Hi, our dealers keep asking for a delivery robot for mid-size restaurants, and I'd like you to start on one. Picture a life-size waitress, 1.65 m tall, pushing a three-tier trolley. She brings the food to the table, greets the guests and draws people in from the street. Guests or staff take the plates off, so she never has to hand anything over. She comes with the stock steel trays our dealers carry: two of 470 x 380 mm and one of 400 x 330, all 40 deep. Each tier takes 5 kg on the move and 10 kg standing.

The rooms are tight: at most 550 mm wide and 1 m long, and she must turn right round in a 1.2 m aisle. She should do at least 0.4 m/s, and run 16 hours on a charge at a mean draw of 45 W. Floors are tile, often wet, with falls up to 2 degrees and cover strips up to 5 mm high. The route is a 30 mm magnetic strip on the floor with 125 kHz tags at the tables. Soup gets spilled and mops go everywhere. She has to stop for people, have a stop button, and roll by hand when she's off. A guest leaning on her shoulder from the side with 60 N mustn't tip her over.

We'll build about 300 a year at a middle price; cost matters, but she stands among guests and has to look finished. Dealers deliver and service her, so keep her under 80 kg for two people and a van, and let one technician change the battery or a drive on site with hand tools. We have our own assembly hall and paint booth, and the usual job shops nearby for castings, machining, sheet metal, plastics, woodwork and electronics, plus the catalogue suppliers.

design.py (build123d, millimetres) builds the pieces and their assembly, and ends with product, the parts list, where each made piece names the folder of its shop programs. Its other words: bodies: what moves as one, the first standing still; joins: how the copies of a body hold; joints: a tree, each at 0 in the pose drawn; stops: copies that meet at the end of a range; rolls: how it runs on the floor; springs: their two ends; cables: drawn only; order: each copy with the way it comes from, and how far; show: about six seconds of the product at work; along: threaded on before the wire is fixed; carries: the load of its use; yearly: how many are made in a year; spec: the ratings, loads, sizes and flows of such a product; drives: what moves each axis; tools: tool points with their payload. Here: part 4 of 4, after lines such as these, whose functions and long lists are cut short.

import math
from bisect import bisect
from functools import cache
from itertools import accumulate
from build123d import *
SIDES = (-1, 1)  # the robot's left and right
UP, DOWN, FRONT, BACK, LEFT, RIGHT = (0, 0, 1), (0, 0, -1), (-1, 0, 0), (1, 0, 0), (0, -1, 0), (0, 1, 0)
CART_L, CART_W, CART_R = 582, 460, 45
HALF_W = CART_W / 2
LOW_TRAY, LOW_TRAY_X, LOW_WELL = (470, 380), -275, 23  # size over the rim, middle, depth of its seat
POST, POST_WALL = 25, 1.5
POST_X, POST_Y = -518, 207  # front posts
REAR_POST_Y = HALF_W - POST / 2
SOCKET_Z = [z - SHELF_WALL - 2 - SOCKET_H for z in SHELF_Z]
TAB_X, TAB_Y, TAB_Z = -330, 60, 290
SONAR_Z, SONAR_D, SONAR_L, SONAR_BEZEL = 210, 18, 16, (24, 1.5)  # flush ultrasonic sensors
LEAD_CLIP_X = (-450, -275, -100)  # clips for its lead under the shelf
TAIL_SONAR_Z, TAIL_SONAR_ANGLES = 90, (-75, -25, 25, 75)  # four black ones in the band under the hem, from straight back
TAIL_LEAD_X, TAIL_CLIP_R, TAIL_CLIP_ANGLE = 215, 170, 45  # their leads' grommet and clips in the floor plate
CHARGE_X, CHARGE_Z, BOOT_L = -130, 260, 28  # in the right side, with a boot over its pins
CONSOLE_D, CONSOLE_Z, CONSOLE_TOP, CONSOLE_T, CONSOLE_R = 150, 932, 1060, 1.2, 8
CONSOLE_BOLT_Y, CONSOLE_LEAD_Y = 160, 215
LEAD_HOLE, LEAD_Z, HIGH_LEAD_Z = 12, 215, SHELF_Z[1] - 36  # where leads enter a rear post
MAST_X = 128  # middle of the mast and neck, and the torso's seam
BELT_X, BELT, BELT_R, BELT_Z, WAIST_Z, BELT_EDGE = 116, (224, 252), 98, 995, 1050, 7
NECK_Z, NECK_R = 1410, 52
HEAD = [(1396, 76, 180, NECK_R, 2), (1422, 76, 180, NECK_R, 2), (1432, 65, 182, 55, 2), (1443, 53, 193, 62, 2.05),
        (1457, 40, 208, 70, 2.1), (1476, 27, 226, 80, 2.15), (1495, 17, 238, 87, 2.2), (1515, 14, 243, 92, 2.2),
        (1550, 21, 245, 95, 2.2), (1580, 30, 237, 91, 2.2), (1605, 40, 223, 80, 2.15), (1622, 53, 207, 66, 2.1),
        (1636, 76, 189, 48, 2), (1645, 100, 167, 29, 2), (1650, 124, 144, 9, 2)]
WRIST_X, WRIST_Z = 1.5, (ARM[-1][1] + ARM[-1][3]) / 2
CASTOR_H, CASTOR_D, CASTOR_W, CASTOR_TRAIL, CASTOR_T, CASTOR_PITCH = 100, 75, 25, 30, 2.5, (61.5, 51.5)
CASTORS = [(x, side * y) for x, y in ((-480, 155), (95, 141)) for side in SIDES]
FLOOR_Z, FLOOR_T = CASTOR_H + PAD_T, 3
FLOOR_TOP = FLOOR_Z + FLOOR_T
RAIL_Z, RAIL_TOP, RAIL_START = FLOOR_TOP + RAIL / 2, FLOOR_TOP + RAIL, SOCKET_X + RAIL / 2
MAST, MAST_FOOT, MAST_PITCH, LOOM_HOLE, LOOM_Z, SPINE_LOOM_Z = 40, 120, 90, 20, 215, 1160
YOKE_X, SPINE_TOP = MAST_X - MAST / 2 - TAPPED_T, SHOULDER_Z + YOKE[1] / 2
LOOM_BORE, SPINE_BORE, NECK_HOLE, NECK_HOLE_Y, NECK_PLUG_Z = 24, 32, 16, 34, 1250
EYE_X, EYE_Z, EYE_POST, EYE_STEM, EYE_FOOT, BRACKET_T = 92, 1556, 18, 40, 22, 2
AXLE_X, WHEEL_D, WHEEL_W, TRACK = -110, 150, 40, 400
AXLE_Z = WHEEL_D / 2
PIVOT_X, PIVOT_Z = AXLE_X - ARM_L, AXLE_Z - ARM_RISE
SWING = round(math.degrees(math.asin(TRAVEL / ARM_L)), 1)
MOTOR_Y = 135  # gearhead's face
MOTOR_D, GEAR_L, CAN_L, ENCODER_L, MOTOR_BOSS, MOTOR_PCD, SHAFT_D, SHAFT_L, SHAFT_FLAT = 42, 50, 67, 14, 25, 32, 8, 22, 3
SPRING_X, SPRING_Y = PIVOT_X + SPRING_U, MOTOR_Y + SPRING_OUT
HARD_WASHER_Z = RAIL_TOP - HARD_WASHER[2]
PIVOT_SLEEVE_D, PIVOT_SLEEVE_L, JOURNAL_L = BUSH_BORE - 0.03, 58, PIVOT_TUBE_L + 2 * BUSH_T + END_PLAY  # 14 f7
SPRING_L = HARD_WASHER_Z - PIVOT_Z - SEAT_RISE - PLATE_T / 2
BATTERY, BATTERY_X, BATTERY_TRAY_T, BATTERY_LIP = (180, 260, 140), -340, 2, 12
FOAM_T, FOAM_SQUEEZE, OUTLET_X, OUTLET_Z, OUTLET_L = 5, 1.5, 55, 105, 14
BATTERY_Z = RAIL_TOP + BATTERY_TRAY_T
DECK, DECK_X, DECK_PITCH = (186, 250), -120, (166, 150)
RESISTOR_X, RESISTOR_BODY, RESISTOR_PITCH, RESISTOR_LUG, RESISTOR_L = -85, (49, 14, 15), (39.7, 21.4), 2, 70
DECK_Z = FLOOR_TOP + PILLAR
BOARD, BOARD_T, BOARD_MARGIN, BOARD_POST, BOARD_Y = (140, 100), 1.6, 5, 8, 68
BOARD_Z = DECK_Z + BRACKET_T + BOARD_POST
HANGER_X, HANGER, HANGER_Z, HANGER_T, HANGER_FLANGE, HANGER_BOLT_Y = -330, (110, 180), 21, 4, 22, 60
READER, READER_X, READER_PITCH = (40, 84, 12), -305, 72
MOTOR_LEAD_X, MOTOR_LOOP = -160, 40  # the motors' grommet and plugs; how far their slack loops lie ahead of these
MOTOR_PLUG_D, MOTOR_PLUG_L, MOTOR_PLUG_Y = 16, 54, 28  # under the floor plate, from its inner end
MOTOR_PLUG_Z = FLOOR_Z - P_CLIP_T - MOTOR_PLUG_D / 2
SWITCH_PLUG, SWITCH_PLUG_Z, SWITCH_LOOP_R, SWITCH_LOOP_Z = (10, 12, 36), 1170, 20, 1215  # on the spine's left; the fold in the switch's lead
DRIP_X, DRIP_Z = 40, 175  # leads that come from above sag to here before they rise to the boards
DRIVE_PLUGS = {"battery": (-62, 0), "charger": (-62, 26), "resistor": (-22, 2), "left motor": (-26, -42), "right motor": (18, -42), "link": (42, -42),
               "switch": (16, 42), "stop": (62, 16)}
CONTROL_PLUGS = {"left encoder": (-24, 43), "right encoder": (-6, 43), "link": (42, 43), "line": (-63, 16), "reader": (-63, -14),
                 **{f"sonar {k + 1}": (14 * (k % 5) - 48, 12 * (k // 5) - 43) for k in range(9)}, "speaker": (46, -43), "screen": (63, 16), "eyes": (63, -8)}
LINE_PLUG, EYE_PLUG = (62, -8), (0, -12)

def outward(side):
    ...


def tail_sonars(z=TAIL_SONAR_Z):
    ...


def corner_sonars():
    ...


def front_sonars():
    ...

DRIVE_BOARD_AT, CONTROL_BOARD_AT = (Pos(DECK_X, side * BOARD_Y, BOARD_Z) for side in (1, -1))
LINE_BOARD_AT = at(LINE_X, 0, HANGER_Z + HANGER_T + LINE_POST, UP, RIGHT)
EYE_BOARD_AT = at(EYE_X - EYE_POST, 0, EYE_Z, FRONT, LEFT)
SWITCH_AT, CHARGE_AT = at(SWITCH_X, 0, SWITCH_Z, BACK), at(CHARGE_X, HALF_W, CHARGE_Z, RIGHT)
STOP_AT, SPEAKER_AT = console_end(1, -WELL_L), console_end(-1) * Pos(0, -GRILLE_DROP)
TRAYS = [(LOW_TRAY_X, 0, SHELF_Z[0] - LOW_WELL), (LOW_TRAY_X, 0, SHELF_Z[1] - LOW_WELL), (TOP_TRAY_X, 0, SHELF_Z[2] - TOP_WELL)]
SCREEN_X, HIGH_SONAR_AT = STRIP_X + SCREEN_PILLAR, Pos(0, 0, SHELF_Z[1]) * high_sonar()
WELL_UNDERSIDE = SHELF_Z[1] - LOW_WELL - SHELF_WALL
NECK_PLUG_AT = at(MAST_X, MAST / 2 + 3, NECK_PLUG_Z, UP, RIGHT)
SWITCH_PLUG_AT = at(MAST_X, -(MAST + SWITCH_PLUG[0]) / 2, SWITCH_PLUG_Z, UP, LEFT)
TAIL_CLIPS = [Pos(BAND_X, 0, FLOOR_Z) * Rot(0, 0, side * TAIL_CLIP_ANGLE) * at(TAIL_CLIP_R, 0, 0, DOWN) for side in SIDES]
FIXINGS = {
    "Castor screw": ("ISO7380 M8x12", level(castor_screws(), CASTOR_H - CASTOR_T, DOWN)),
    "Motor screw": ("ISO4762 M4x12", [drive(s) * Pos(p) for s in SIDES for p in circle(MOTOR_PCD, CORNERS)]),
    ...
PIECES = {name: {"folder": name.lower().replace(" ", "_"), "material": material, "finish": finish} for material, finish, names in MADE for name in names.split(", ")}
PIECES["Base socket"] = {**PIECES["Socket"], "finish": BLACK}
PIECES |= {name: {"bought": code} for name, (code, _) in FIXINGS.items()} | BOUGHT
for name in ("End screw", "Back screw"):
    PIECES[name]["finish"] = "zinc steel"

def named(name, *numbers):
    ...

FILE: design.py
def share(name, k=0, parts=1):
    """The k-th of equal parts of a fixing's copies."""
    count = len(FIXINGS[name][1]) // parts
    return named(name, *range(k * count + 1, (k + 1) * count + 1))


def put(copies, way=None, travel=None):
    copies = named(copies) if isinstance(copies, str) else copies
    return {"put": copies, **({"from": list(way), "travel": travel} if way else {})}


def tie(copies):
    return {"put": copies, "in_place": "tied"}


def fix(name, k=0, parts=1, more=0):
    """The steps that put these fixings in, each along its own axis."""
    code, places = FIXINGS[name]
    ways = {}
    for copy in share(name, k, parts):
        ways.setdefault(tuple(round(v) for v in Plane(places[int(copy.split("-")[1]) - 1]).z_dir), []).append(copy)
    return [put(copies, way, 14 + more + (float(code.split("x")[1]) if "x" in code else 0)) for way, copies in ways.items()]


def group(name, way, travel, *steps):
    return [{"group": name, "steps": list(steps)}, put(["@" + name], way, travel)]


def joined(how, host, *copies):
    return [[copy, host, how] for some in copies for copy in some]


PAIR, FOUR, SIX = (1, 2), (1, 2, 3, 4), (1, 2, 3, 4, 5, 6)
HANDS = list(zip(PAIR, SIDES, ("Left", "Right")))
CASTOR_NAMES = ("front left", "front right", "rear left", "rear right")

# Steel is MIG welded, the console's sheet TIG welded, the cover's tabs spot welded; bare ABS is bonded to ABS with methacrylate.
# The seams of skirt, arms and head are filled and sanded after bonding, and each is then painted whole
# Steel bears on each insert's head, so a screw's preload doesn't pull on the plastic.
JOINS = [
    *joined("weld", "Floor plate-1", named("Castor pad", *FOUR), named("Hem post", *SIX), named("Front rail"), named("Bumper band"), named("Leg", *FOUR),
            *(named(name, *PAIR) for name in ("Lug", "Inner lug", "Base socket", "Long rail", "Mast rail", "Outrigger"))),
    *joined("weld", "Front rail-1", named("Base socket", *PAIR), named("Long rail", *PAIR)),
    *joined("weld", "Mast tube-1", named("Mast foot"), named("Waist plate")),
    *joined("weld", "Spine tube-1", named("Spine foot"), named("Yoke"), named("Screen strip", *PAIR)),
    *joined("weld", "Base cover-1", named("Cover tab", *SIX)),
    *joined("weld", "Hood-1", named("Notch wall"), named("Console floor"), named("End frame", *PAIR), named("Top side bar", *PAIR)),
    *joined("weld", "Stop well-1", named("Stop plate"), named("Well floor")),
    *joined("press", "Floor plate-1", share("Tab nut"), share("Hanger nut"), share("Clip nut")),
    *joined("press", "Bumper band-1", named("Tail sonar", *FOUR)),
    *joined("press", "Battery tray-1", share("Battery nut"), share("Chock nut")),
    *joined("press", "Base cover-1", share("Hatch nut"), named("Sonar", *FOUR), named("Cover trim")),
    *joined("press", "Console floor-1", share("Console nut")),
    *joined("press", "Deck-1", share("Deck standoff"), share("Resistor nut")),
    *joined("press", "Eye bracket-1", share("Eye standoff")),
    *joined("press", "Hem rib-1", share("Hem insert")),
    *joined("press", "Neck ring-1", share("Neck insert")),
    *joined("press", "Chest rib-1", share("Chest insert")),
    *joined("glue", "Torso front-1", named("Floor rib"), named("Chest rib"), named("Side rib", *PAIR), named("Shoulder rib", *PAIR)),
    *joined("glue", "Middle shelf-1", named("Lead clip", 1, 2, 3)),
    *joined("glue", "Floor plate-1", named("Lead clip", 4, 5)),
    *joined("glue", "Back panel-1", named("Flashing", *PAIR)),
    *joined("glue", "Top shelf-1", named("Top side bar", *PAIR), named("Front bar", 3)),
    ["Left skirt-1", "Right skirt-1", "glue"], ["Left head-1", "Right head-1", "glue"], ["Battery pad-1", "Battery chock-1", "glue"],
    ["Screen gasket-1", "Torso back-1", "glue"], ["Neck plug-1", "Spine tube-1", "glue"], ["Shelf sonar-1", "Middle shelf-1", "press"], ["Band trim-1", "Bumper band-1", "press"],
    ["Spine plug-1", "Spine tube-1", "press"], ["Tray-1", "Shelf-1", "rests"], ["Tray-2", "Middle shelf-1", "rests"], ["Top tray-1", "Top shelf-1", "rests"], ["Scarf-1", "Torso back-1", "rests"],
    ["Scarf-1", "Torso front-1", "rests"], ["Switch plug-1", "Spine tube-1", "glue"], ["Charge boot-1", "Charge socket-1", "press"],
]
for k, side, hand in HANDS:
    JOINS += [
        *joined("weld", f"Long rail-{k}", named("Mast rail", *PAIR), named("Outrigger", k), named("Spring bridge", k), named("Battery tray"), named("Crush tube", k)),
        *joined("weld", f"Mast rail-{k}", named("Crush tube", 2 * k + 1, 2 * k + 2)),
        *joined("weld", f"Rear post-{k}", named("Foot rung"), named("Tier rung", *PAIR), named("Top rung"), named("Back panel")),
        *([f"Socket-{k + 2 * tier}", bar, "weld"] for tier in range(3) for bar in (f"Front bar-{tier + 1}", f"Side bar-{k + 2 * tier}" if tier < 2 else f"Top side bar-{k}")),
        *([f"Side bar-{k + 2 * tier}", f"Rear strap-{tier + 1}", "weld"] for tier in range(2)),
        [f"Pivot tube-{k}", f"{hand} swing arm-1", "weld"], [f"Wrist peg-{k}", f"Wrist plug-{k}", "glue"], [f"Post nut-{k}", f"Rear post-{k}", "press"],
        [f"Post seal-{k}", f"Front post-{k}", "press"], [f"Motor plug-{k}", f"Plug clip-{k}", "clamp"],
        [f"Knee rib-{k}", f"{hand} skirt-1", "glue"], [f"Arm rib-{k}", f"{hand} outer arm-1", "glue"],
        *([copy, f"Side bar-{k + 2 * tier}", "press"] for tier in range(2) for copy in share("Shelf nut", 2 * tier + k - 1, 4)),
        [f"Rebound ring-{k}", f"Guide pin-{k}", "press"], [f"Rail plug-{k}", f"Long rail-{k}", "press"], [f"Rail plug-{k + 2}", f"Outrigger-{k}", "press"],
        *([f"Bar plug-{k + 2 * tier}", f"Front bar-{tier + 1}", "press"] for tier in range(3)),
        *joined("press", f"Pivot tube-{k}", named("Inner bush", k), named("Outer bush", k)),
        *joined("press", f"{hand} swing arm-1", named("Dowel", k), named("Diamond pin", k)),
        *joined("press", f"Shoulder plate-{k}", share("Shoulder insert", k - 1, 2)),
        *joined("glue", f"{hand} skirt-1", named("Hem rib"), named("Waist rib"), named("Skirt keel")),
        *joined("glue", f"{hand} inner arm-1", named(f"{hand} outer arm"), named("Shoulder plate", k), named("Wrist plug", k), named("Arm rib", k)),
        *joined("glue", f"{hand} head-1", named("Neck ring"), named("Head rib"), named("Visor")),
    ]

BODIES, JOINTS, DRIVES, STOPS, SPRINGS = {"frame": ["Floor plate-1"]}, [], [], [], []
for k, side, hand in HANDS:
    arm, wheel, both = f"{hand.lower()} swing arm", f"{hand.lower()} wheel", (2 * k - 1, 2 * k)
    BODIES[arm] = [f"{hand} swing arm-1", *named("Outer race", *both), *(copy for name in ("Motor screw", "Dowel", "Bell screw") for copy in share(name, k - 1, 2)),
                   *(f"{name}-{k}" for name in ("Pivot tube", "Inner bush", "Outer bush", "Diamond pin", "Gearhead", "Motor", "Bell", "Outer spacer", "Circlip"))]
    BODIES[wheel] = [*named("Inner race", *both), *named("Inner spacer", *both), *(f"{name}-{k}" for name in (
        "Axle", "Motor shaft", "Motor hub", "Spider", "Axle hub", "Motor set screw", "Axle set screw", "Key", "Wheel", "Tyre", "Axle washer", "Axle screw"))]
    JOINTS += [{"name": arm, "type": "hinge", "on": "frame", "moves": arm, "at": [PIVOT_X, side * SPRING_Y, PIVOT_Z], "axis": LEFT, "range": [-SWING, SWING]},
               {"name": wheel, "type": "hinge", "on": arm, "moves": wheel, "at": [AXLE_X, side * TRACK / 2, AXLE_Z], "axis": LEFT}]
    DRIVES += [{"joint": wheel, "by": [f"Gearhead-{k}", f"Motor shaft-{k}"], "rated": 5, "peak": 6, "speed": 360, "brake": False}]
    STOPS += [{"joint": arm, "at": SWING, "between": [f"Bell-{k}", f"Buffer-{k}"]}, {"joint": arm, "at": -SWING, "between": [f"{hand} swing arm-1", f"Rebound ring-{k}"]}]
    SPRINGS += [{"copy": f"Spring-{k}", "from": ["frame", [SPRING_X, side * SPRING_Y, HARD_WASHER_Z]], "to": [arm, [SPRING_X, side * SPRING_Y, HARD_WASHER_Z - SPRING_L]]}]
for k, name, (x, y) in zip(FOUR, CASTOR_NAMES, CASTORS):
    BODIES |= {f"{name} fork": named("Castor fork", k), f"{name} castor": named("Castor wheel", k)}
    JOINTS += [{"name": f"{name} swivel", "type": "hinge", "on": "frame", "moves": f"{name} fork", "at": [x, y, CASTOR_H], "axis": UP},
               {"name": f"{name} castor", "type": "hinge", "on": f"{name} fork", "moves": f"{name} castor", "at": [x + CASTOR_TRAIL, y, CASTOR_D / 2], "axis": LEFT}]
BODIES |= {"stop button": ["Stop head-1"], "main switch": ["Switch handle-1"]}
JOINTS += [{"name": "stop button", "type": "slide", "on": "frame", "moves": "stop button", "at": list(STOP_AT.position), "axis": LEFT, "range": [0, 5]},
           {"name": "main switch", "type": "hinge", "on": "frame", "moves": "main switch", "at": list(SWITCH_AT.position), "axis": BACK, "range": [-45, 45]}]


def drive_steps(k, side, hand):
    out, inward, near, far = outward(side), outward(-side), 2 * k - 1, 2 * k
    one = lambda name: named(name, k)
    bearing = lambda n: put(named("Outer race", n) + named("Inner race", n), out, 40)
    return [
        put(named("Hard washer", near, far), DOWN, 50), put(one("Buffer"), DOWN, 60), put(one("Spring"), DOWN, 90),
        *group(f"{hand} drive", DOWN, 180,
               put(f"{hand} swing arm"), put(one("Pivot tube"), out, 20), put(one("Inner bush"), inward, 15), put(one("Outer bush"), out, 15),
               *fix("Dowel", k - 1, 2), put(one("Diamond pin"), out, 24), put(one("Gearhead") + one("Motor") + one("Motor shaft"), inward, 30), *fix("Motor screw", k - 1, 2),
               put(one("Motor hub"), out, 45), *fix("Motor set screw", k - 1, 2), put(one("Spider"), out, 30),
               *group(f"{hand} bell", out, 50,
                      put(one("Bell")), bearing(near), put(one("Outer spacer") + named("Inner spacer", near), out, 30), bearing(far), put(one("Circlip"), out, 15),
                      *group(f"{hand} axle", inward, 90, put(one("Axle")), put(one("Axle hub"), inward, 25), *fix("Axle set screw", k - 1, 2)),
                      put(named("Inner spacer", far), out, 30), put(one("Key"), BACK, 40),
                      put(one("Wheel") + one("Tyre"), out, 50),
                      put(one("Axle washer"), out, 10), *fix("Axle screw", k - 1, 2)),
               *fix("Bell screw", k - 1, 2)),
        put(one("Pivot sleeve"), inward, PIVOT_SLEEVE_L), *fix("Pivot bolt", k - 1, 2), *fix("Pivot nut", k - 1, 2),
        *group(f"{hand} guide", DOWN, 130, put(one("Guide pin")), put(one("Guide washer"), UP, 120), put(one("Rebound ring"), UP, 120)),
        *group(f"{hand} plug", DOWN, 110, put(one("Motor plug")), put(one("Plug clip"), inward, 30)), *fix("Clip washer", k - 1, 2), *fix("Clip screw", k - 1, 2),
    ]


def foot_steps(k):
    """Each foot is set on a gauge of its gap, with the robot on a level floor, and locked."""
    return group(f"foot {k}", DOWN, 30, put(named("Foot stud", k) + named("Foot base", k)), put(named("Foot nut", k), UP, 30))


def socket_steps(k):
    return fix("Socket screw", k, 4, POST) + fix("Socket nut", k, 4)


def plug_steps(k):
    return [put(named("Bar plug", 2 * k - 2 + n), outward(side), 20) for n, side, _ in HANDS]


def tier_steps(k, *shelf):
    both, lift = (2 * k - 1, 2 * k), WAIST_Z - SOCKET_Z[k - 1]
    return [
        *group(f"frame {k}", UP, lift, put(named("Front bar", k)), put(named("Socket", *both), BACK, 20), put(named("Side bar", *both), BACK, 20), put(named("Rear strap", k), BACK, 20),
               *plug_steps(k), *fix("Shelf nut", k - 1, 2)),
        *socket_steps(k), *fix("Strap screw", k - 1, 2, POST), *shelf,
        put(named("Shelf washer", *range(6 * k - 5, 6 * k + 1)), UP, 10), *fix("Shelf screw", k - 1, 2), put(named("Flashing", k), FRONT, 60),
    ]


def mount_steps(k):
    return fix("Mount washer", k - 1, 3) + fix("Mount screw", k - 1, 3)


def arm_steps(k, side, hand):
    """The arm comes from behind: its mount lands on the yoke as its peg enters the console."""
    out = outward(side)
    return [
        *group(f"{hand} arm", BACK, 220, put(f"{hand} inner arm"), put(named("Shoulder plate", k), out, 50), put(named("Arm rib", k), out, 20),
               *group(f"{hand} wrist plug", out, 40, put(named("Wrist plug", k)), *fix("Wrist peg", k - 1, 2)), put(f"{hand} outer arm", out, 40),
               *fix("Shoulder insert", k - 1, 2), put(named("Mount", k), outward(-side), 20), *fix("Shoulder bolt", k - 1, 2)),
        *mount_steps(k),
    ]


# Service: behind the hatch, the battery's plug and the chock's two thumb screws come out by hand; the pack then slides out, and the fuses can be reached.
# A drive unit drops out downward, with the covers on, once its plug under the floor is pulled and its guide pin, pivot bolt and sleeve are out.
# The lowest shelf slides up the posts, with its seals and past the flashing's soft lip, to uncover the boards.
# Four screws free the torso's back. It draws off on the fold in the switch's lead, which then unplugs at the spine; the switch is wired on the bench.
# The screen stays on the spine, and the head's plug and the screws of head, arms and chest then face the fitter.
ORDER = [
    put("Floor plate"), *fix("Tab nut"), *fix("Hanger nut"), *fix("Clip nut"), put(named("Castor pad", *FOUR), DOWN, 20),
    put(named("Lug", *PAIR) + named("Inner lug", *PAIR), DOWN, 20), put(named("Leg", *FOUR), DOWN, 20),
    put(named("Hem post", *SIX), UP, 20), put("Front rail", UP, 40), put(named("Base socket", *PAIR), UP, 40),
    *(put(named(name, *PAIR), UP, 50) for name in ("Long rail", "Mast rail", "Outrigger", "Spring bridge")), put(named("Crush tube", *SIX), UP, 40), put("Bumper band", BACK, 290),
    *group("battery tray", UP, 30, put("Battery tray"), *fix("Battery nut"), *fix("Chock nut")), put(named("Floor grommet", 1, 2, 3), UP, 12),
    *(put(named("Tail sonar", k), Plane(place).z_dir, 30) for k, place in zip(FOUR, tail_sonars())), put(named("Lead clip", 4, 5), DOWN, 90),
    put(named("Rail plug", *PAIR), BACK, 14), *(put(named("Rail plug", k + 2), outward(side), 14) for k, side, _ in HANDS),
    *(put(named("Castor plate", k) + named("Castor fork", k) + named("Castor wheel", k), DOWN, 80) for k in FOUR),
    *({"put": share("Castor screw")[k - 1::2], "path": [[0, 0, -20], [0, side * 10, 0], [0, 0, -90]]} for k, side, _ in HANDS),
    put(named("Deck pillar", *FOUR), UP, 50), *fix("Floor screw"),
    *(step for hand in HANDS for step in drive_steps(*hand)),
    *group("hanger", DOWN, 120, put("Hanger"), *fix("Line board screw"), put(named("Line spacer", *FOUR), UP, 100), put("Line board", UP, 100), *fix("Line board nut"),
           put("Tag reader", UP, 100), *fix("Reader screw")),
    *fix("Hanger washer"), *fix("Hanger screw"),
    *group("deck", UP, 30, put("Deck"), *fix("Deck standoff"), *fix("Resistor nut"), put("Loom grommet", UP, 20), put("Brake resistor", UP, 20), *fix("Resistor screw"),
           put(["Drive board-1", "Control board-1"], UP, 20), *fix("Board screw")),
    *fix("Deck screw"), tie(["Deck tie-1"]), put("Battery strap", UP, 60), *fix("Battery screw"), put("Battery", RIGHT, 380),
    *group("chock", RIGHT, 110, put("Battery chock"), put("Battery pad", LEFT, 20)), put(named("Chock screw", *PAIR), UP, 50),
    *group("mast", UP, 60, put("Mast foot"), put("Mast tube", UP, 20), put("Waist plate", UP, 20), put("Waist grommet", UP, 12),
           put(named("Loom grommet", 2), FRONT, 60)), *fix("Mast bolt"), *fix("Mast nut"), tie(["Mast tie-1"]),
    *group("ladder", UP, 100, put("Rear post"), put(["Foot rung-1", "Tier rung-1", "Tier rung-2", "Top rung-1"], RIGHT, 20), put(named("Rear post", 2), RIGHT, 20),
           put("Back panel", BACK, 20), put(named("Post grommet", *PAIR), FRONT, 20), *fix("Post nut")), *fix("Ladder bolt", more=POST), *fix("Ladder nut"),
    put(named("Front post", *PAIR), UP, 60), *socket_steps(0),
    *group("base cover", UP, WAIST_Z, put("Base cover"), put(named("Cover tab", *SIX), UP, 240), *fix("Hatch nut"), put("Charge socket", LEFT, 30), put("Charge socket nut", RIGHT, 20),
           put("Charge boot", LEFT, 30)),
    *fix("Tab screw"), *fix("Post screw"), *(put(named("Sonar", k), Plane(place).z_dir, 30) for k, place in zip(FOUR, front_sonars() + corner_sonars())),
    put(["Cover trim-1", "Band trim-1"], DOWN, 40), *(step for k in FOUR for step in foot_steps(k)),
    *tier_steps(1, put("Shelf", UP, WAIST_Z - SOCKET_Z[0]), put(named("Post seal", *PAIR), UP, WAIST_Z - SOCKET_Z[0])), put(named("Post grommet", 3, 4), FRONT, 20),
    *tier_steps(2, *group("middle shelf", UP, WAIST_Z - SOCKET_Z[1], put("Middle shelf"), put(named("Lead clip", 1, 2, 3), DOWN, 40))),
    put("Shelf sonar", Plane(HIGH_SONAR_AT).z_dir, 30),
    *group("console", UP, 150, put("Hood"), put("Notch wall", DOWN, 140), *group("console floor", DOWN, 20, put("Console floor"), *fix("Console nut")),
           put("End frame", LEFT, 20), put(named("End frame", 2), RIGHT, 20), put(named("Top side bar", *PAIR), FRONT, 20), put(named("Socket", 5, 6), FRONT, 20),
           put(named("Front bar", 3), FRONT, 20), *plug_steps(3), put(named("Console grommet", *PAIR), DOWN, 20), put(named("Wrist grommet", *PAIR), BACK, 20)),
    *socket_steps(3), *fix("Console bolt", more=POST), tie(named("Console tie", *PAIR)),
    put("Top shelf", UP, 140),
    *group("skirt", UP, 960, put("Left skirt"), *group("hem rib", RIGHT, 240, put("Hem rib"), *fix("Hem insert")), put("Waist rib", RIGHT, 130),
           put("Knee rib", RIGHT, 220), put("Skirt keel", RIGHT, 20), put(named("Knee rib", 2), RIGHT, 240), put("Right skirt", RIGHT, 240)),
    *fix("Hem screw"), put("Waistband", UP, 80), *fix("Waistband washer"), *fix("Waistband screw"),
    *group("spine", UP, 20, put("Spine foot"), put("Spine tube", UP, 20), put("Yoke", FRONT, 40), put(named("Screen strip", *PAIR), BACK, 40),
           put(named("Loom grommet", 3), BACK, 40), put("Spine plug", UP, 70)), *fix("Spine screw"),
    {"group": "torso front", "steps": [put("Torso front"), put("Floor rib", BACK, 130), *group("chest rib", BACK, 150, put("Chest rib"), *fix("Chest insert")),
                                       put(named("Side rib", *PAIR) + named("Shoulder rib", *PAIR), BACK, 20)]},
    {"put": ["@torso front"], "path": [[-45, 0, 0], [0, 0, CONSOLE_TOP - WAIST_Z + 2], [-160, 0, 0]]},
    *fix("Rib washer"), {"put": share("Rib screw"), "path": [[0, 0, 22], [170, 0, 0]]}, *fix("Chest washer"), *fix("Chest screw"),
    *(step for hand in HANDS for step in arm_steps(*hand)),
    *group("head", BACK, 170, put("Neck ring"), *fix("Neck insert"), *group("eyes", UP, 20, put("Eye bracket"), *fix("Eye standoff"), put("Eye board", FRONT, 20), *fix("Eye board screw")),
           *fix("Bracket screw"), put("Left head", LEFT, 70), put("Head rib", RIGHT, 70), put("Right head", RIGHT, 70), put("Visor", FRONT, 170),
           put(named("Mount", 3), DOWN, 20), *fix("Neck screw")), *mount_steps(3), put(["Neck plug-1", "Switch plug-1"], BACK, 60),
    put(named("Screen pillar", *FOUR) + named("Back pillar", *FOUR), BACK, 30), put("Screen", BACK, 60), *fix("Screen screw"),
    *group("torso back", BACK, 170, put("Torso back"), put("Screen gasket", FRONT, 100), put(["Switch body-1", "Switch handle-1"], BACK, 50), put("Switch nut", FRONT, 100),
           put("Switch contacts", FRONT, 100)), *fix("Back washer"), *fix("Back screw"),
    *group("speaker", LEFT, 60, put("Speaker plate"), put("Grille", LEFT, 10), put("Speaker", RIGHT, 10), *fix("Speaker screw"), *fix("Speaker nut")),
    *group("stop button", RIGHT, 90, put("Stop plate"), put("Stop well", LEFT, 10), put("Well floor", LEFT, 10),
           put(["Stop body-1", "Stop head-1"], RIGHT, 50), put("Stop nut", LEFT, 30), put("Stop contacts", LEFT, 20)),
    *fix("End screw"), put("Hatch", RIGHT, 20), *fix("Hatch screw"), tie(["Scarf-1"]),
    *({"put": [f"Tray-{k}"], "path": [[0, 0, LOW_WELL + 10], [-CART_L, 0, 0]]} for k in PAIR), put("Top tray", UP, 100),
]


def cable(d, colour, *points):
    """points: (place, direction), or (body, place, direction) off the frame."""
    return {"d": d, "finish": f"{colour} rubber", "through": [[(*body, "frame")[0], list(place), list(way)] for *body, place, way in points]}


def plug(board_at, place, lift=0, dx=0, dy=0):
    return (board_at * Pos(place[0] + dx, place[1] + dy, BOARD_T + 1 + lift)).position


def rise(board_at, place):
    return [(plug(board_at, place), UP), (plug(board_at, place, 16), UP)]


def land(board_at, place, dy=0):
    return [(plug(board_at, place, 16, 0, dy), DOWN), (plug(board_at, place, 0, 0, dy), DOWN)]


def crest(board_at, place, way):
    """Up from a plug and over, so that the lead falls away from it."""
    return [*rise(board_at, place), (plug(board_at, place, 34, 18 * way[0], 18 * way[1]), way)]


def on_drive(name):
    return DRIVE_BOARD_AT, DRIVE_PLUGS[name]


def on_control(name):
    return CONTROL_BOARD_AT, CONTROL_PLUGS[name]


def motor_loop(side, hand, dz):
    """From the swinging motor round to its plug."""
    outlet, y = (AXLE_X - MOTOR_D / 2 - 4, side * (MOTOR_Y - GEAR_L - CAN_L - ENCODER_L / 2), AXLE_Z + dz), MOTOR_PLUG_Y + MOTOR_PLUG_L
    return [(f"{hand.lower()} swing arm", outlet, FRONT), ((MOTOR_LEAD_X - MOTOR_LOOP, side * (y - MOTOR_LOOP / 2), AXLE_Z + dz), outward(side)),
            ((MOTOR_LEAD_X - MOTOR_LOOP / 2, side * (y + MOTOR_LOOP / 2), MOTOR_PLUG_Z - 8 + dz), BACK), ((MOTOR_LEAD_X, side * y, MOTOR_PLUG_Z + dz), outward(-side))]


def motor_lead(side, dx, end):
    """From that plug up to a board."""
    inward = [((MOTOR_LEAD_X + dx, side * y, MOTOR_PLUG_Z), outward(-side)) for y in (MOTOR_PLUG_Y, 16)]
    riser = [((MOTOR_LEAD_X + dx, side * 2.5, z), UP) for z in (FLOOR_TOP + 1, DECK_Z + 25)]
    return [*inward, *riser, *land(*end)]


def up_the_post(side, dz=0):
    y = side * REAR_POST_Y
    return [((-POST - 65 - 2 * dz, y - side * 45, DRIP_Z + dz), outward(side)), ((-POST - 10, y, LEAD_Z + dz), BACK),
            ((-POST, y, LEAD_Z + dz), BACK), ((-7 - 2 * dz, y, LEAD_Z + 18), UP), ((-6 - dz, y + 3 * side * dz, TAB_Z + 40), UP)]


def into_the_console(side):
    return [((-POST / 2, side * CONSOLE_LEAD_Y, CONSOLE_Z + dz), UP) for dz in (-20, 8)]


def up_the_mast(y, top):
    return [((DRIP_X, y, DRIP_Z), BACK), *(((MAST_X - MAST / 2 - dx, y, LOOM_Z), BACK) for dx in (8, 0)), ((MAST_X, y, LOOM_Z + 20), UP), ((MAST_X, y, top), UP)]


def out_of_the_spine(y):
    return [*up_the_mast(y, SPINE_LOOM_Z - 20), ((MAST_X + MAST / 2, y, SPINE_LOOM_Z), BACK)]


def switch_lead():
    """From the drive board to the top of the plug on the spine."""
    x, y, z = (SWITCH_PLUG_AT * Pos(0, 0, SWITCH_PLUG[2] / 2)).position
    r = SWITCH_LOOP_R
    return [*crest(*on_drive("switch"), BACK), *out_of_the_spine(-4.3), ((x + 2 * r, y, z), UP), ((x + r, y, z + r), FRONT), ((x, y, z), DOWN)]


def switch_loop():
    """From that plug, in a fold inside the chest, to the contacts. These lie crosswise, so that the lead passes under the screen."""
    x, y, z = (SWITCH_PLUG_AT * Pos(0, 0, -SWITCH_PLUG[2] / 2)).position
    r, top, end = SWITCH_LOOP_R, SWITCH_LOOP_Z, (SWITCH_AT * Pos(-19, -5, -34)).position
    return [((x, y, z), DOWN), ((x, y - r, z - r), LEFT), ((x, y - 2 * r, z), UP), ((x, y - 2 * r, top), UP), ((x - r, y - 2 * r, top + r), FRONT),
            ((x - 2 * r, y - 2 * r, top), DOWN), ((x - 2 * r, y - 2 * r, z - r), DOWN), ((x, y - 2 * r, end.Z - r / 2), BACK), (end, RIGHT)]


def charge_lead():
    return [*(((CHARGE_X, HALF_W - dy, CHARGE_Z), LEFT) for dy in (12, BOOT_L)), ((CHARGE_X, HALF_W - BOOT_L - 20, CHARGE_Z - 25), DOWN),
            ((CHARGE_X - 30, HALF_W - BOOT_L - 45, BOARD_Z + 10), LEFT), (plug(*on_drive("charger"), 34, 0, 18), LEFT), *land(*on_drive("charger"))]


def from_the_hanger(y):
    return [((HANGER_X, y, FLOOR_Z - 2), UP), ((HANGER_X + 18, y, RAIL_Z), BACK), ((DECK_X - DECK[0] / 2 - 19, y, RAIL_Z), BACK), ((DECK_X - DECK[0] / 2 - 4, y, RAIL_TOP), UP),
            ((DECK_X - DECK[0] / 2 - 4, y, BOARD_Z + 10), UP)]


def behind(sonar):
    return (sonar * Pos(0, 0, -SONAR_L)).position, -Plane(sonar).z_dir

def sonar_lead(k, sonar):
    """Across the base's front, and back along the battery's left."""
    lane, x, y = -BATTERY[1] / 2 - 15 - 5 * k, -500 + 5 * k, sonar.position.Y
    past_the_post = [((POST_X - POST / 2 - 7, math.copysign(POST_Y - POST, y), SONAR_Z), outward(-math.copysign(1, y)))] * (abs(y) > POST_Y)
    across = [((x, 60, SONAR_Z + 5 * k), LEFT), ((x, -100, SONAR_Z + 5 * k), LEFT)] * (y > 0)
    return [behind(sonar), *past_the_post, *across, ((-440, lane, SONAR_Z + 5 * k), BACK), ((-230, lane, SONAR_Z + 5 * k), BACK), *land(*on_control(f"sonar {k + 1}"))]


def tail_lead(k, sonar):
    """Under the floor plate to the grommet behind the mast, and forward along the mast's left."""
    side, outer = (-1, 1)[k > 1], k in (0, 3)
    x, lane, clip = TAIL_LEAD_X + (-2 if outer else 2), 4 * k - 80, TAIL_CLIPS[side > 0]
    clipped = [((clip * Pos(0, 0, 4)).position, Plane(clip).y_dir * side)] * outer
    end = on_control(f"sonar {k + 6}")
    return [behind(sonar), ((sonar * Pos(-side * 12, 0, -SONAR_L - 12)).position, Plane(sonar).x_dir * -side), *clipped, ((x, side * 22, TAIL_SONAR_Z), outward(-side)),
            *(((x, side * 2, z), UP) for z in (FLOOR_Z - 2, RAIL_TOP)), ((MAST_X + MAST, lane, DRIP_Z), FRONT), ((DRIP_X, lane, DRIP_Z), FRONT),
            ((-2 * POST, lane - 15, LOOM_Z + 20), FRONT), (plug(*end, 46 - 4 * k, 20), FRONT), *land(*end)]


def battery_lead(dx):
    x, y, z = BATTERY_X + OUTLET_X + dx, BATTERY[1] / 2 + OUTLET_L, BATTERY_Z + OUTLET_Z
    return [((x, y, z), RIGHT), ((x + 30, y + 28 - dx, z), BACK), *land(*on_drive("battery"), dx)]


def resistor_lead(side):
    x, z = RESISTOR_X + side * RESISTOR_L / 2, DECK_Z + BRACKET_T + RESISTOR_BODY[2] / 2
    return [((x, 0, z), UP), ((x - 20, 6 + 2 * side, z + 34), FRONT), *land(*on_drive("resistor"), 2 * side)]


# Battery rail: 25.6 V, 30 Ah, from the pack's XT60 outlet through the 10 A fuse on the drive board; 2.5 mm2 red and black leads.
# Charging: 29.6 V, 4 A from a separate charger, by the GX16 socket, a 5 A fuse and a diode, so that the open pins are dead. The plug bridges the third pin to minus, which holds K1 and K3 off.
# Switched rail: 25.6 V, 0.4 A, through a 2 A fuse and the main switch (four cores up the mast, with a plug on the spine) to the converter and,
# through the stop button (four cores up the right post), to the three relays' coils.
# Motor rail: 25.6 V, 6.8 A at most, through K2 and K1 in series to four IFX007T half bridges, which lose 0.2 W a motor at its rated 2.8 A. A 30 V suppressor clamps it.
# K3, which moves with K1, joins the bridges to the motors: a 0.5 mm2 pair to each, which shares a plug under the floor with the encoder's lead.
# An echo within 300 mm, on the side toward which it moves, stops the robot. It backs at 0.15 m/s and turns at 25 degrees a second, under the tail's four sonars.
# The controller also reads each motor's current, holds it to 3.4 A, and stops when it jumps by 0.6 A, as against an obstacle: that is before a tyre spins, even on wet tile.
# A tag on either side of a cover strip tells it to back off after a halt there and take a run, and not to count the strip's jolt as such a jump.
# Start: K1 charges the rail through the 8.2 ohm resistor (3.6 A at most). That rise proves the resistor and that neither relay has stuck; only then does K2 close.
# Stop: the button's first contact drops all relays; its second turns the bridges off and tells the controller, which waits for a touch on the screen.
# At rest K3 takes both motors off the bridges and lays them, through a rectifier and K1, on the resistor, which brakes them: 2 A, 33 W and 36 N a wheel at 0.47 m/s.
# The main switch's push position opens that path. The motors then feed nothing, with or without the pack, and their 55 V at a walk meet only 400 V diodes and open contacts.
# There is no holding brake: parked on a fall, the robot may creep.
# Logic rail: 5 V, 1.5 A, from the LM2596 on the drive board by the link cable to the control board. That feeds and reads both encoders, the line board, the tag reader,
# the nine sonars, which it fires in turn (the shelf's by the left post, the tail's through the floor), and the screen (up the mast), switches the eye board (up the mast, with a plug behind the torso's back)
# and drives the speaker (up the left post), each by a multicore lead with a keyed plug.
# The line board's six linear Hall sensors give 100 mV for the 1 mT that the floor strip shows at their height. Ties above the grommets carry the hanging leads.
# The boards in the base are varnished, and each lead from the mast, the posts and the charging socket has a drip loop.
CABLES = [
    *(cable(4, colour, *battery_lead(2.5 * side)) for side, colour in zip(SIDES, ("black", "red"))),
    *(cable(2.5, "blue", *resistor_lead(side)) for side in SIDES),
    cable(5, "black", *charge_lead()),
    *(cable(d, colour, *motor_loop(side, hand, dz)) for _, side, hand in HANDS for d, colour, dz in ((4, "red", 2), (3, "grey", -2))),
    *(cable(4, "red", *motor_lead(side, 2.5, on_drive(f"{hand.lower()} motor"))) for _, side, hand in HANDS),
    *(cable(3, "grey", *motor_lead(side, -2.5, on_control(f"{hand.lower()} encoder"))) for _, side, hand in HANDS),
    cable(5, "grey", *rise(*on_drive("link")), *land(*on_control("link"))),
    cable(4, "grey", *rise(LINE_BOARD_AT, LINE_PLUG), *from_the_hanger(2.5), *land(*on_control("line"))),
    cable(3, "grey", ((READER_X, 0, HANGER_Z + HANGER_T + READER[2]), UP), *from_the_hanger(-2.5), *land(*on_control("reader"))),
    *(cable(3, "black", *sonar_lead(k, sonar)) for k, sonar in enumerate(front_sonars() + corner_sonars())),
    *(cable(3, "black", *tail_lead(k, sonar)) for k, sonar in enumerate(tail_sonars())),
    cable(3, "black", *crest(*on_control("sonar 5"), LEFT), *up_the_post(-1, 2), ((-8, -REAR_POST_Y - 4, HIGH_LEAD_Z - 18), UP), ((-POST, -REAR_POST_Y, HIGH_LEAD_Z), FRONT),
          ((-50, -POST_Y + POST, HIGH_LEAD_Z), RIGHT), ((-60, -40, HIGH_LEAD_Z), RIGHT), *(((x, 0, WELL_UNDERSIDE - 4), FRONT) for x in LEAD_CLIP_X[::-1]), (behind(HIGH_SONAR_AT)[0], FRONT)),
    cable(4, "black", *crest(*on_control("speaker"), LEFT), *up_the_post(-1, -1.7), *into_the_console(-1), ((SPEAKER_AT * Pos(5, -23, -19)).position, FRONT)),
    cable(4, "yellow", *crest(*on_drive("stop"), RIGHT), *up_the_post(1), *into_the_console(1), ((-20, 175, WRIST_Z - 25), LEFT), ((-48, 135, WRIST_Z), FRONT), ((STOP_AT * Pos(-5, 14, -46)).position, RIGHT)),
    cable(5, "red", *switch_lead()),
    cable(5, "red", *switch_loop()),
    cable(4, "grey", *crest(*on_control("screen"), BACK), *out_of_the_spine(0.5), ((SCREEN_X - 5, 0, SPINE_LOOM_Z + 10), BACK)),
    cable(4, "grey", *crest(*on_control("eyes"), BACK), *out_of_the_spine(4.8), ((MAST_X + MAST, 20, SPINE_LOOM_Z + 25), UP), ((NECK_PLUG_AT * Pos(0, 0, -13)).position, UP)),
    cable(4, "grey", ((NECK_PLUG_AT * Pos(0, 0, 13)).position, UP), *(((MAST_X, NECK_HOLE_Y, z), UP) for z in (SPINE_TOP, NECK_Z + 20)), ((EYE_X - 10, 35, EYE_Z - 50), FRONT),
          (plug(EYE_BOARD_AT, EYE_PLUG, 14), BACK), (plug(EYE_BOARD_AT, EYE_PLUG), BACK)),
]
TRAY_NAMES = ("Tray-1", "Tray-2", "Top tray-1")

product = {
    "name": "Waiter robot with a three-tier trolley",
    "yearly": 300,
    "pieces": PIECES,
    "bodies": BODIES,
    "joins": JOINS,
    "joints": JOINTS,
    "drives": DRIVES,
    "stops": STOPS,
    "springs": SPRINGS,
    "rolls": {"along": FRONT, "wheels": [["left wheel", "Tyre-1"], ["right wheel", "Tyre-2"], *([f"{name} castor", f"Castor wheel-{k}"] for k, name in zip(FOUR, CASTOR_NAMES))]},
    "tools": [{"on": name, "at": list(place), "payload_kg": 5} for name, place in zip(TRAY_NAMES, TRAYS)],
    "carries": [{"on": [name], "newtons": 100} for name in TRAY_NAMES],
    "cables": CABLES,
    "order": ORDER,
    "show": [{"move": {"main switch": -45}, "seconds": 0.5}, {"light": True, "seconds": 0.5}, {"move": {"roll": 900}, "seconds": 2.5},
             {"move": {f"{name} swivel": 180 for name in CASTOR_NAMES}, "seconds": 0.8}, {"move": {"roll": 600}, "seconds": 2}],
    "spec": {"size": [None, None, HEAD[-1][0]], "grams": 65000, "volts": 25.6, "watts": 45, "run_hours": 16},
}
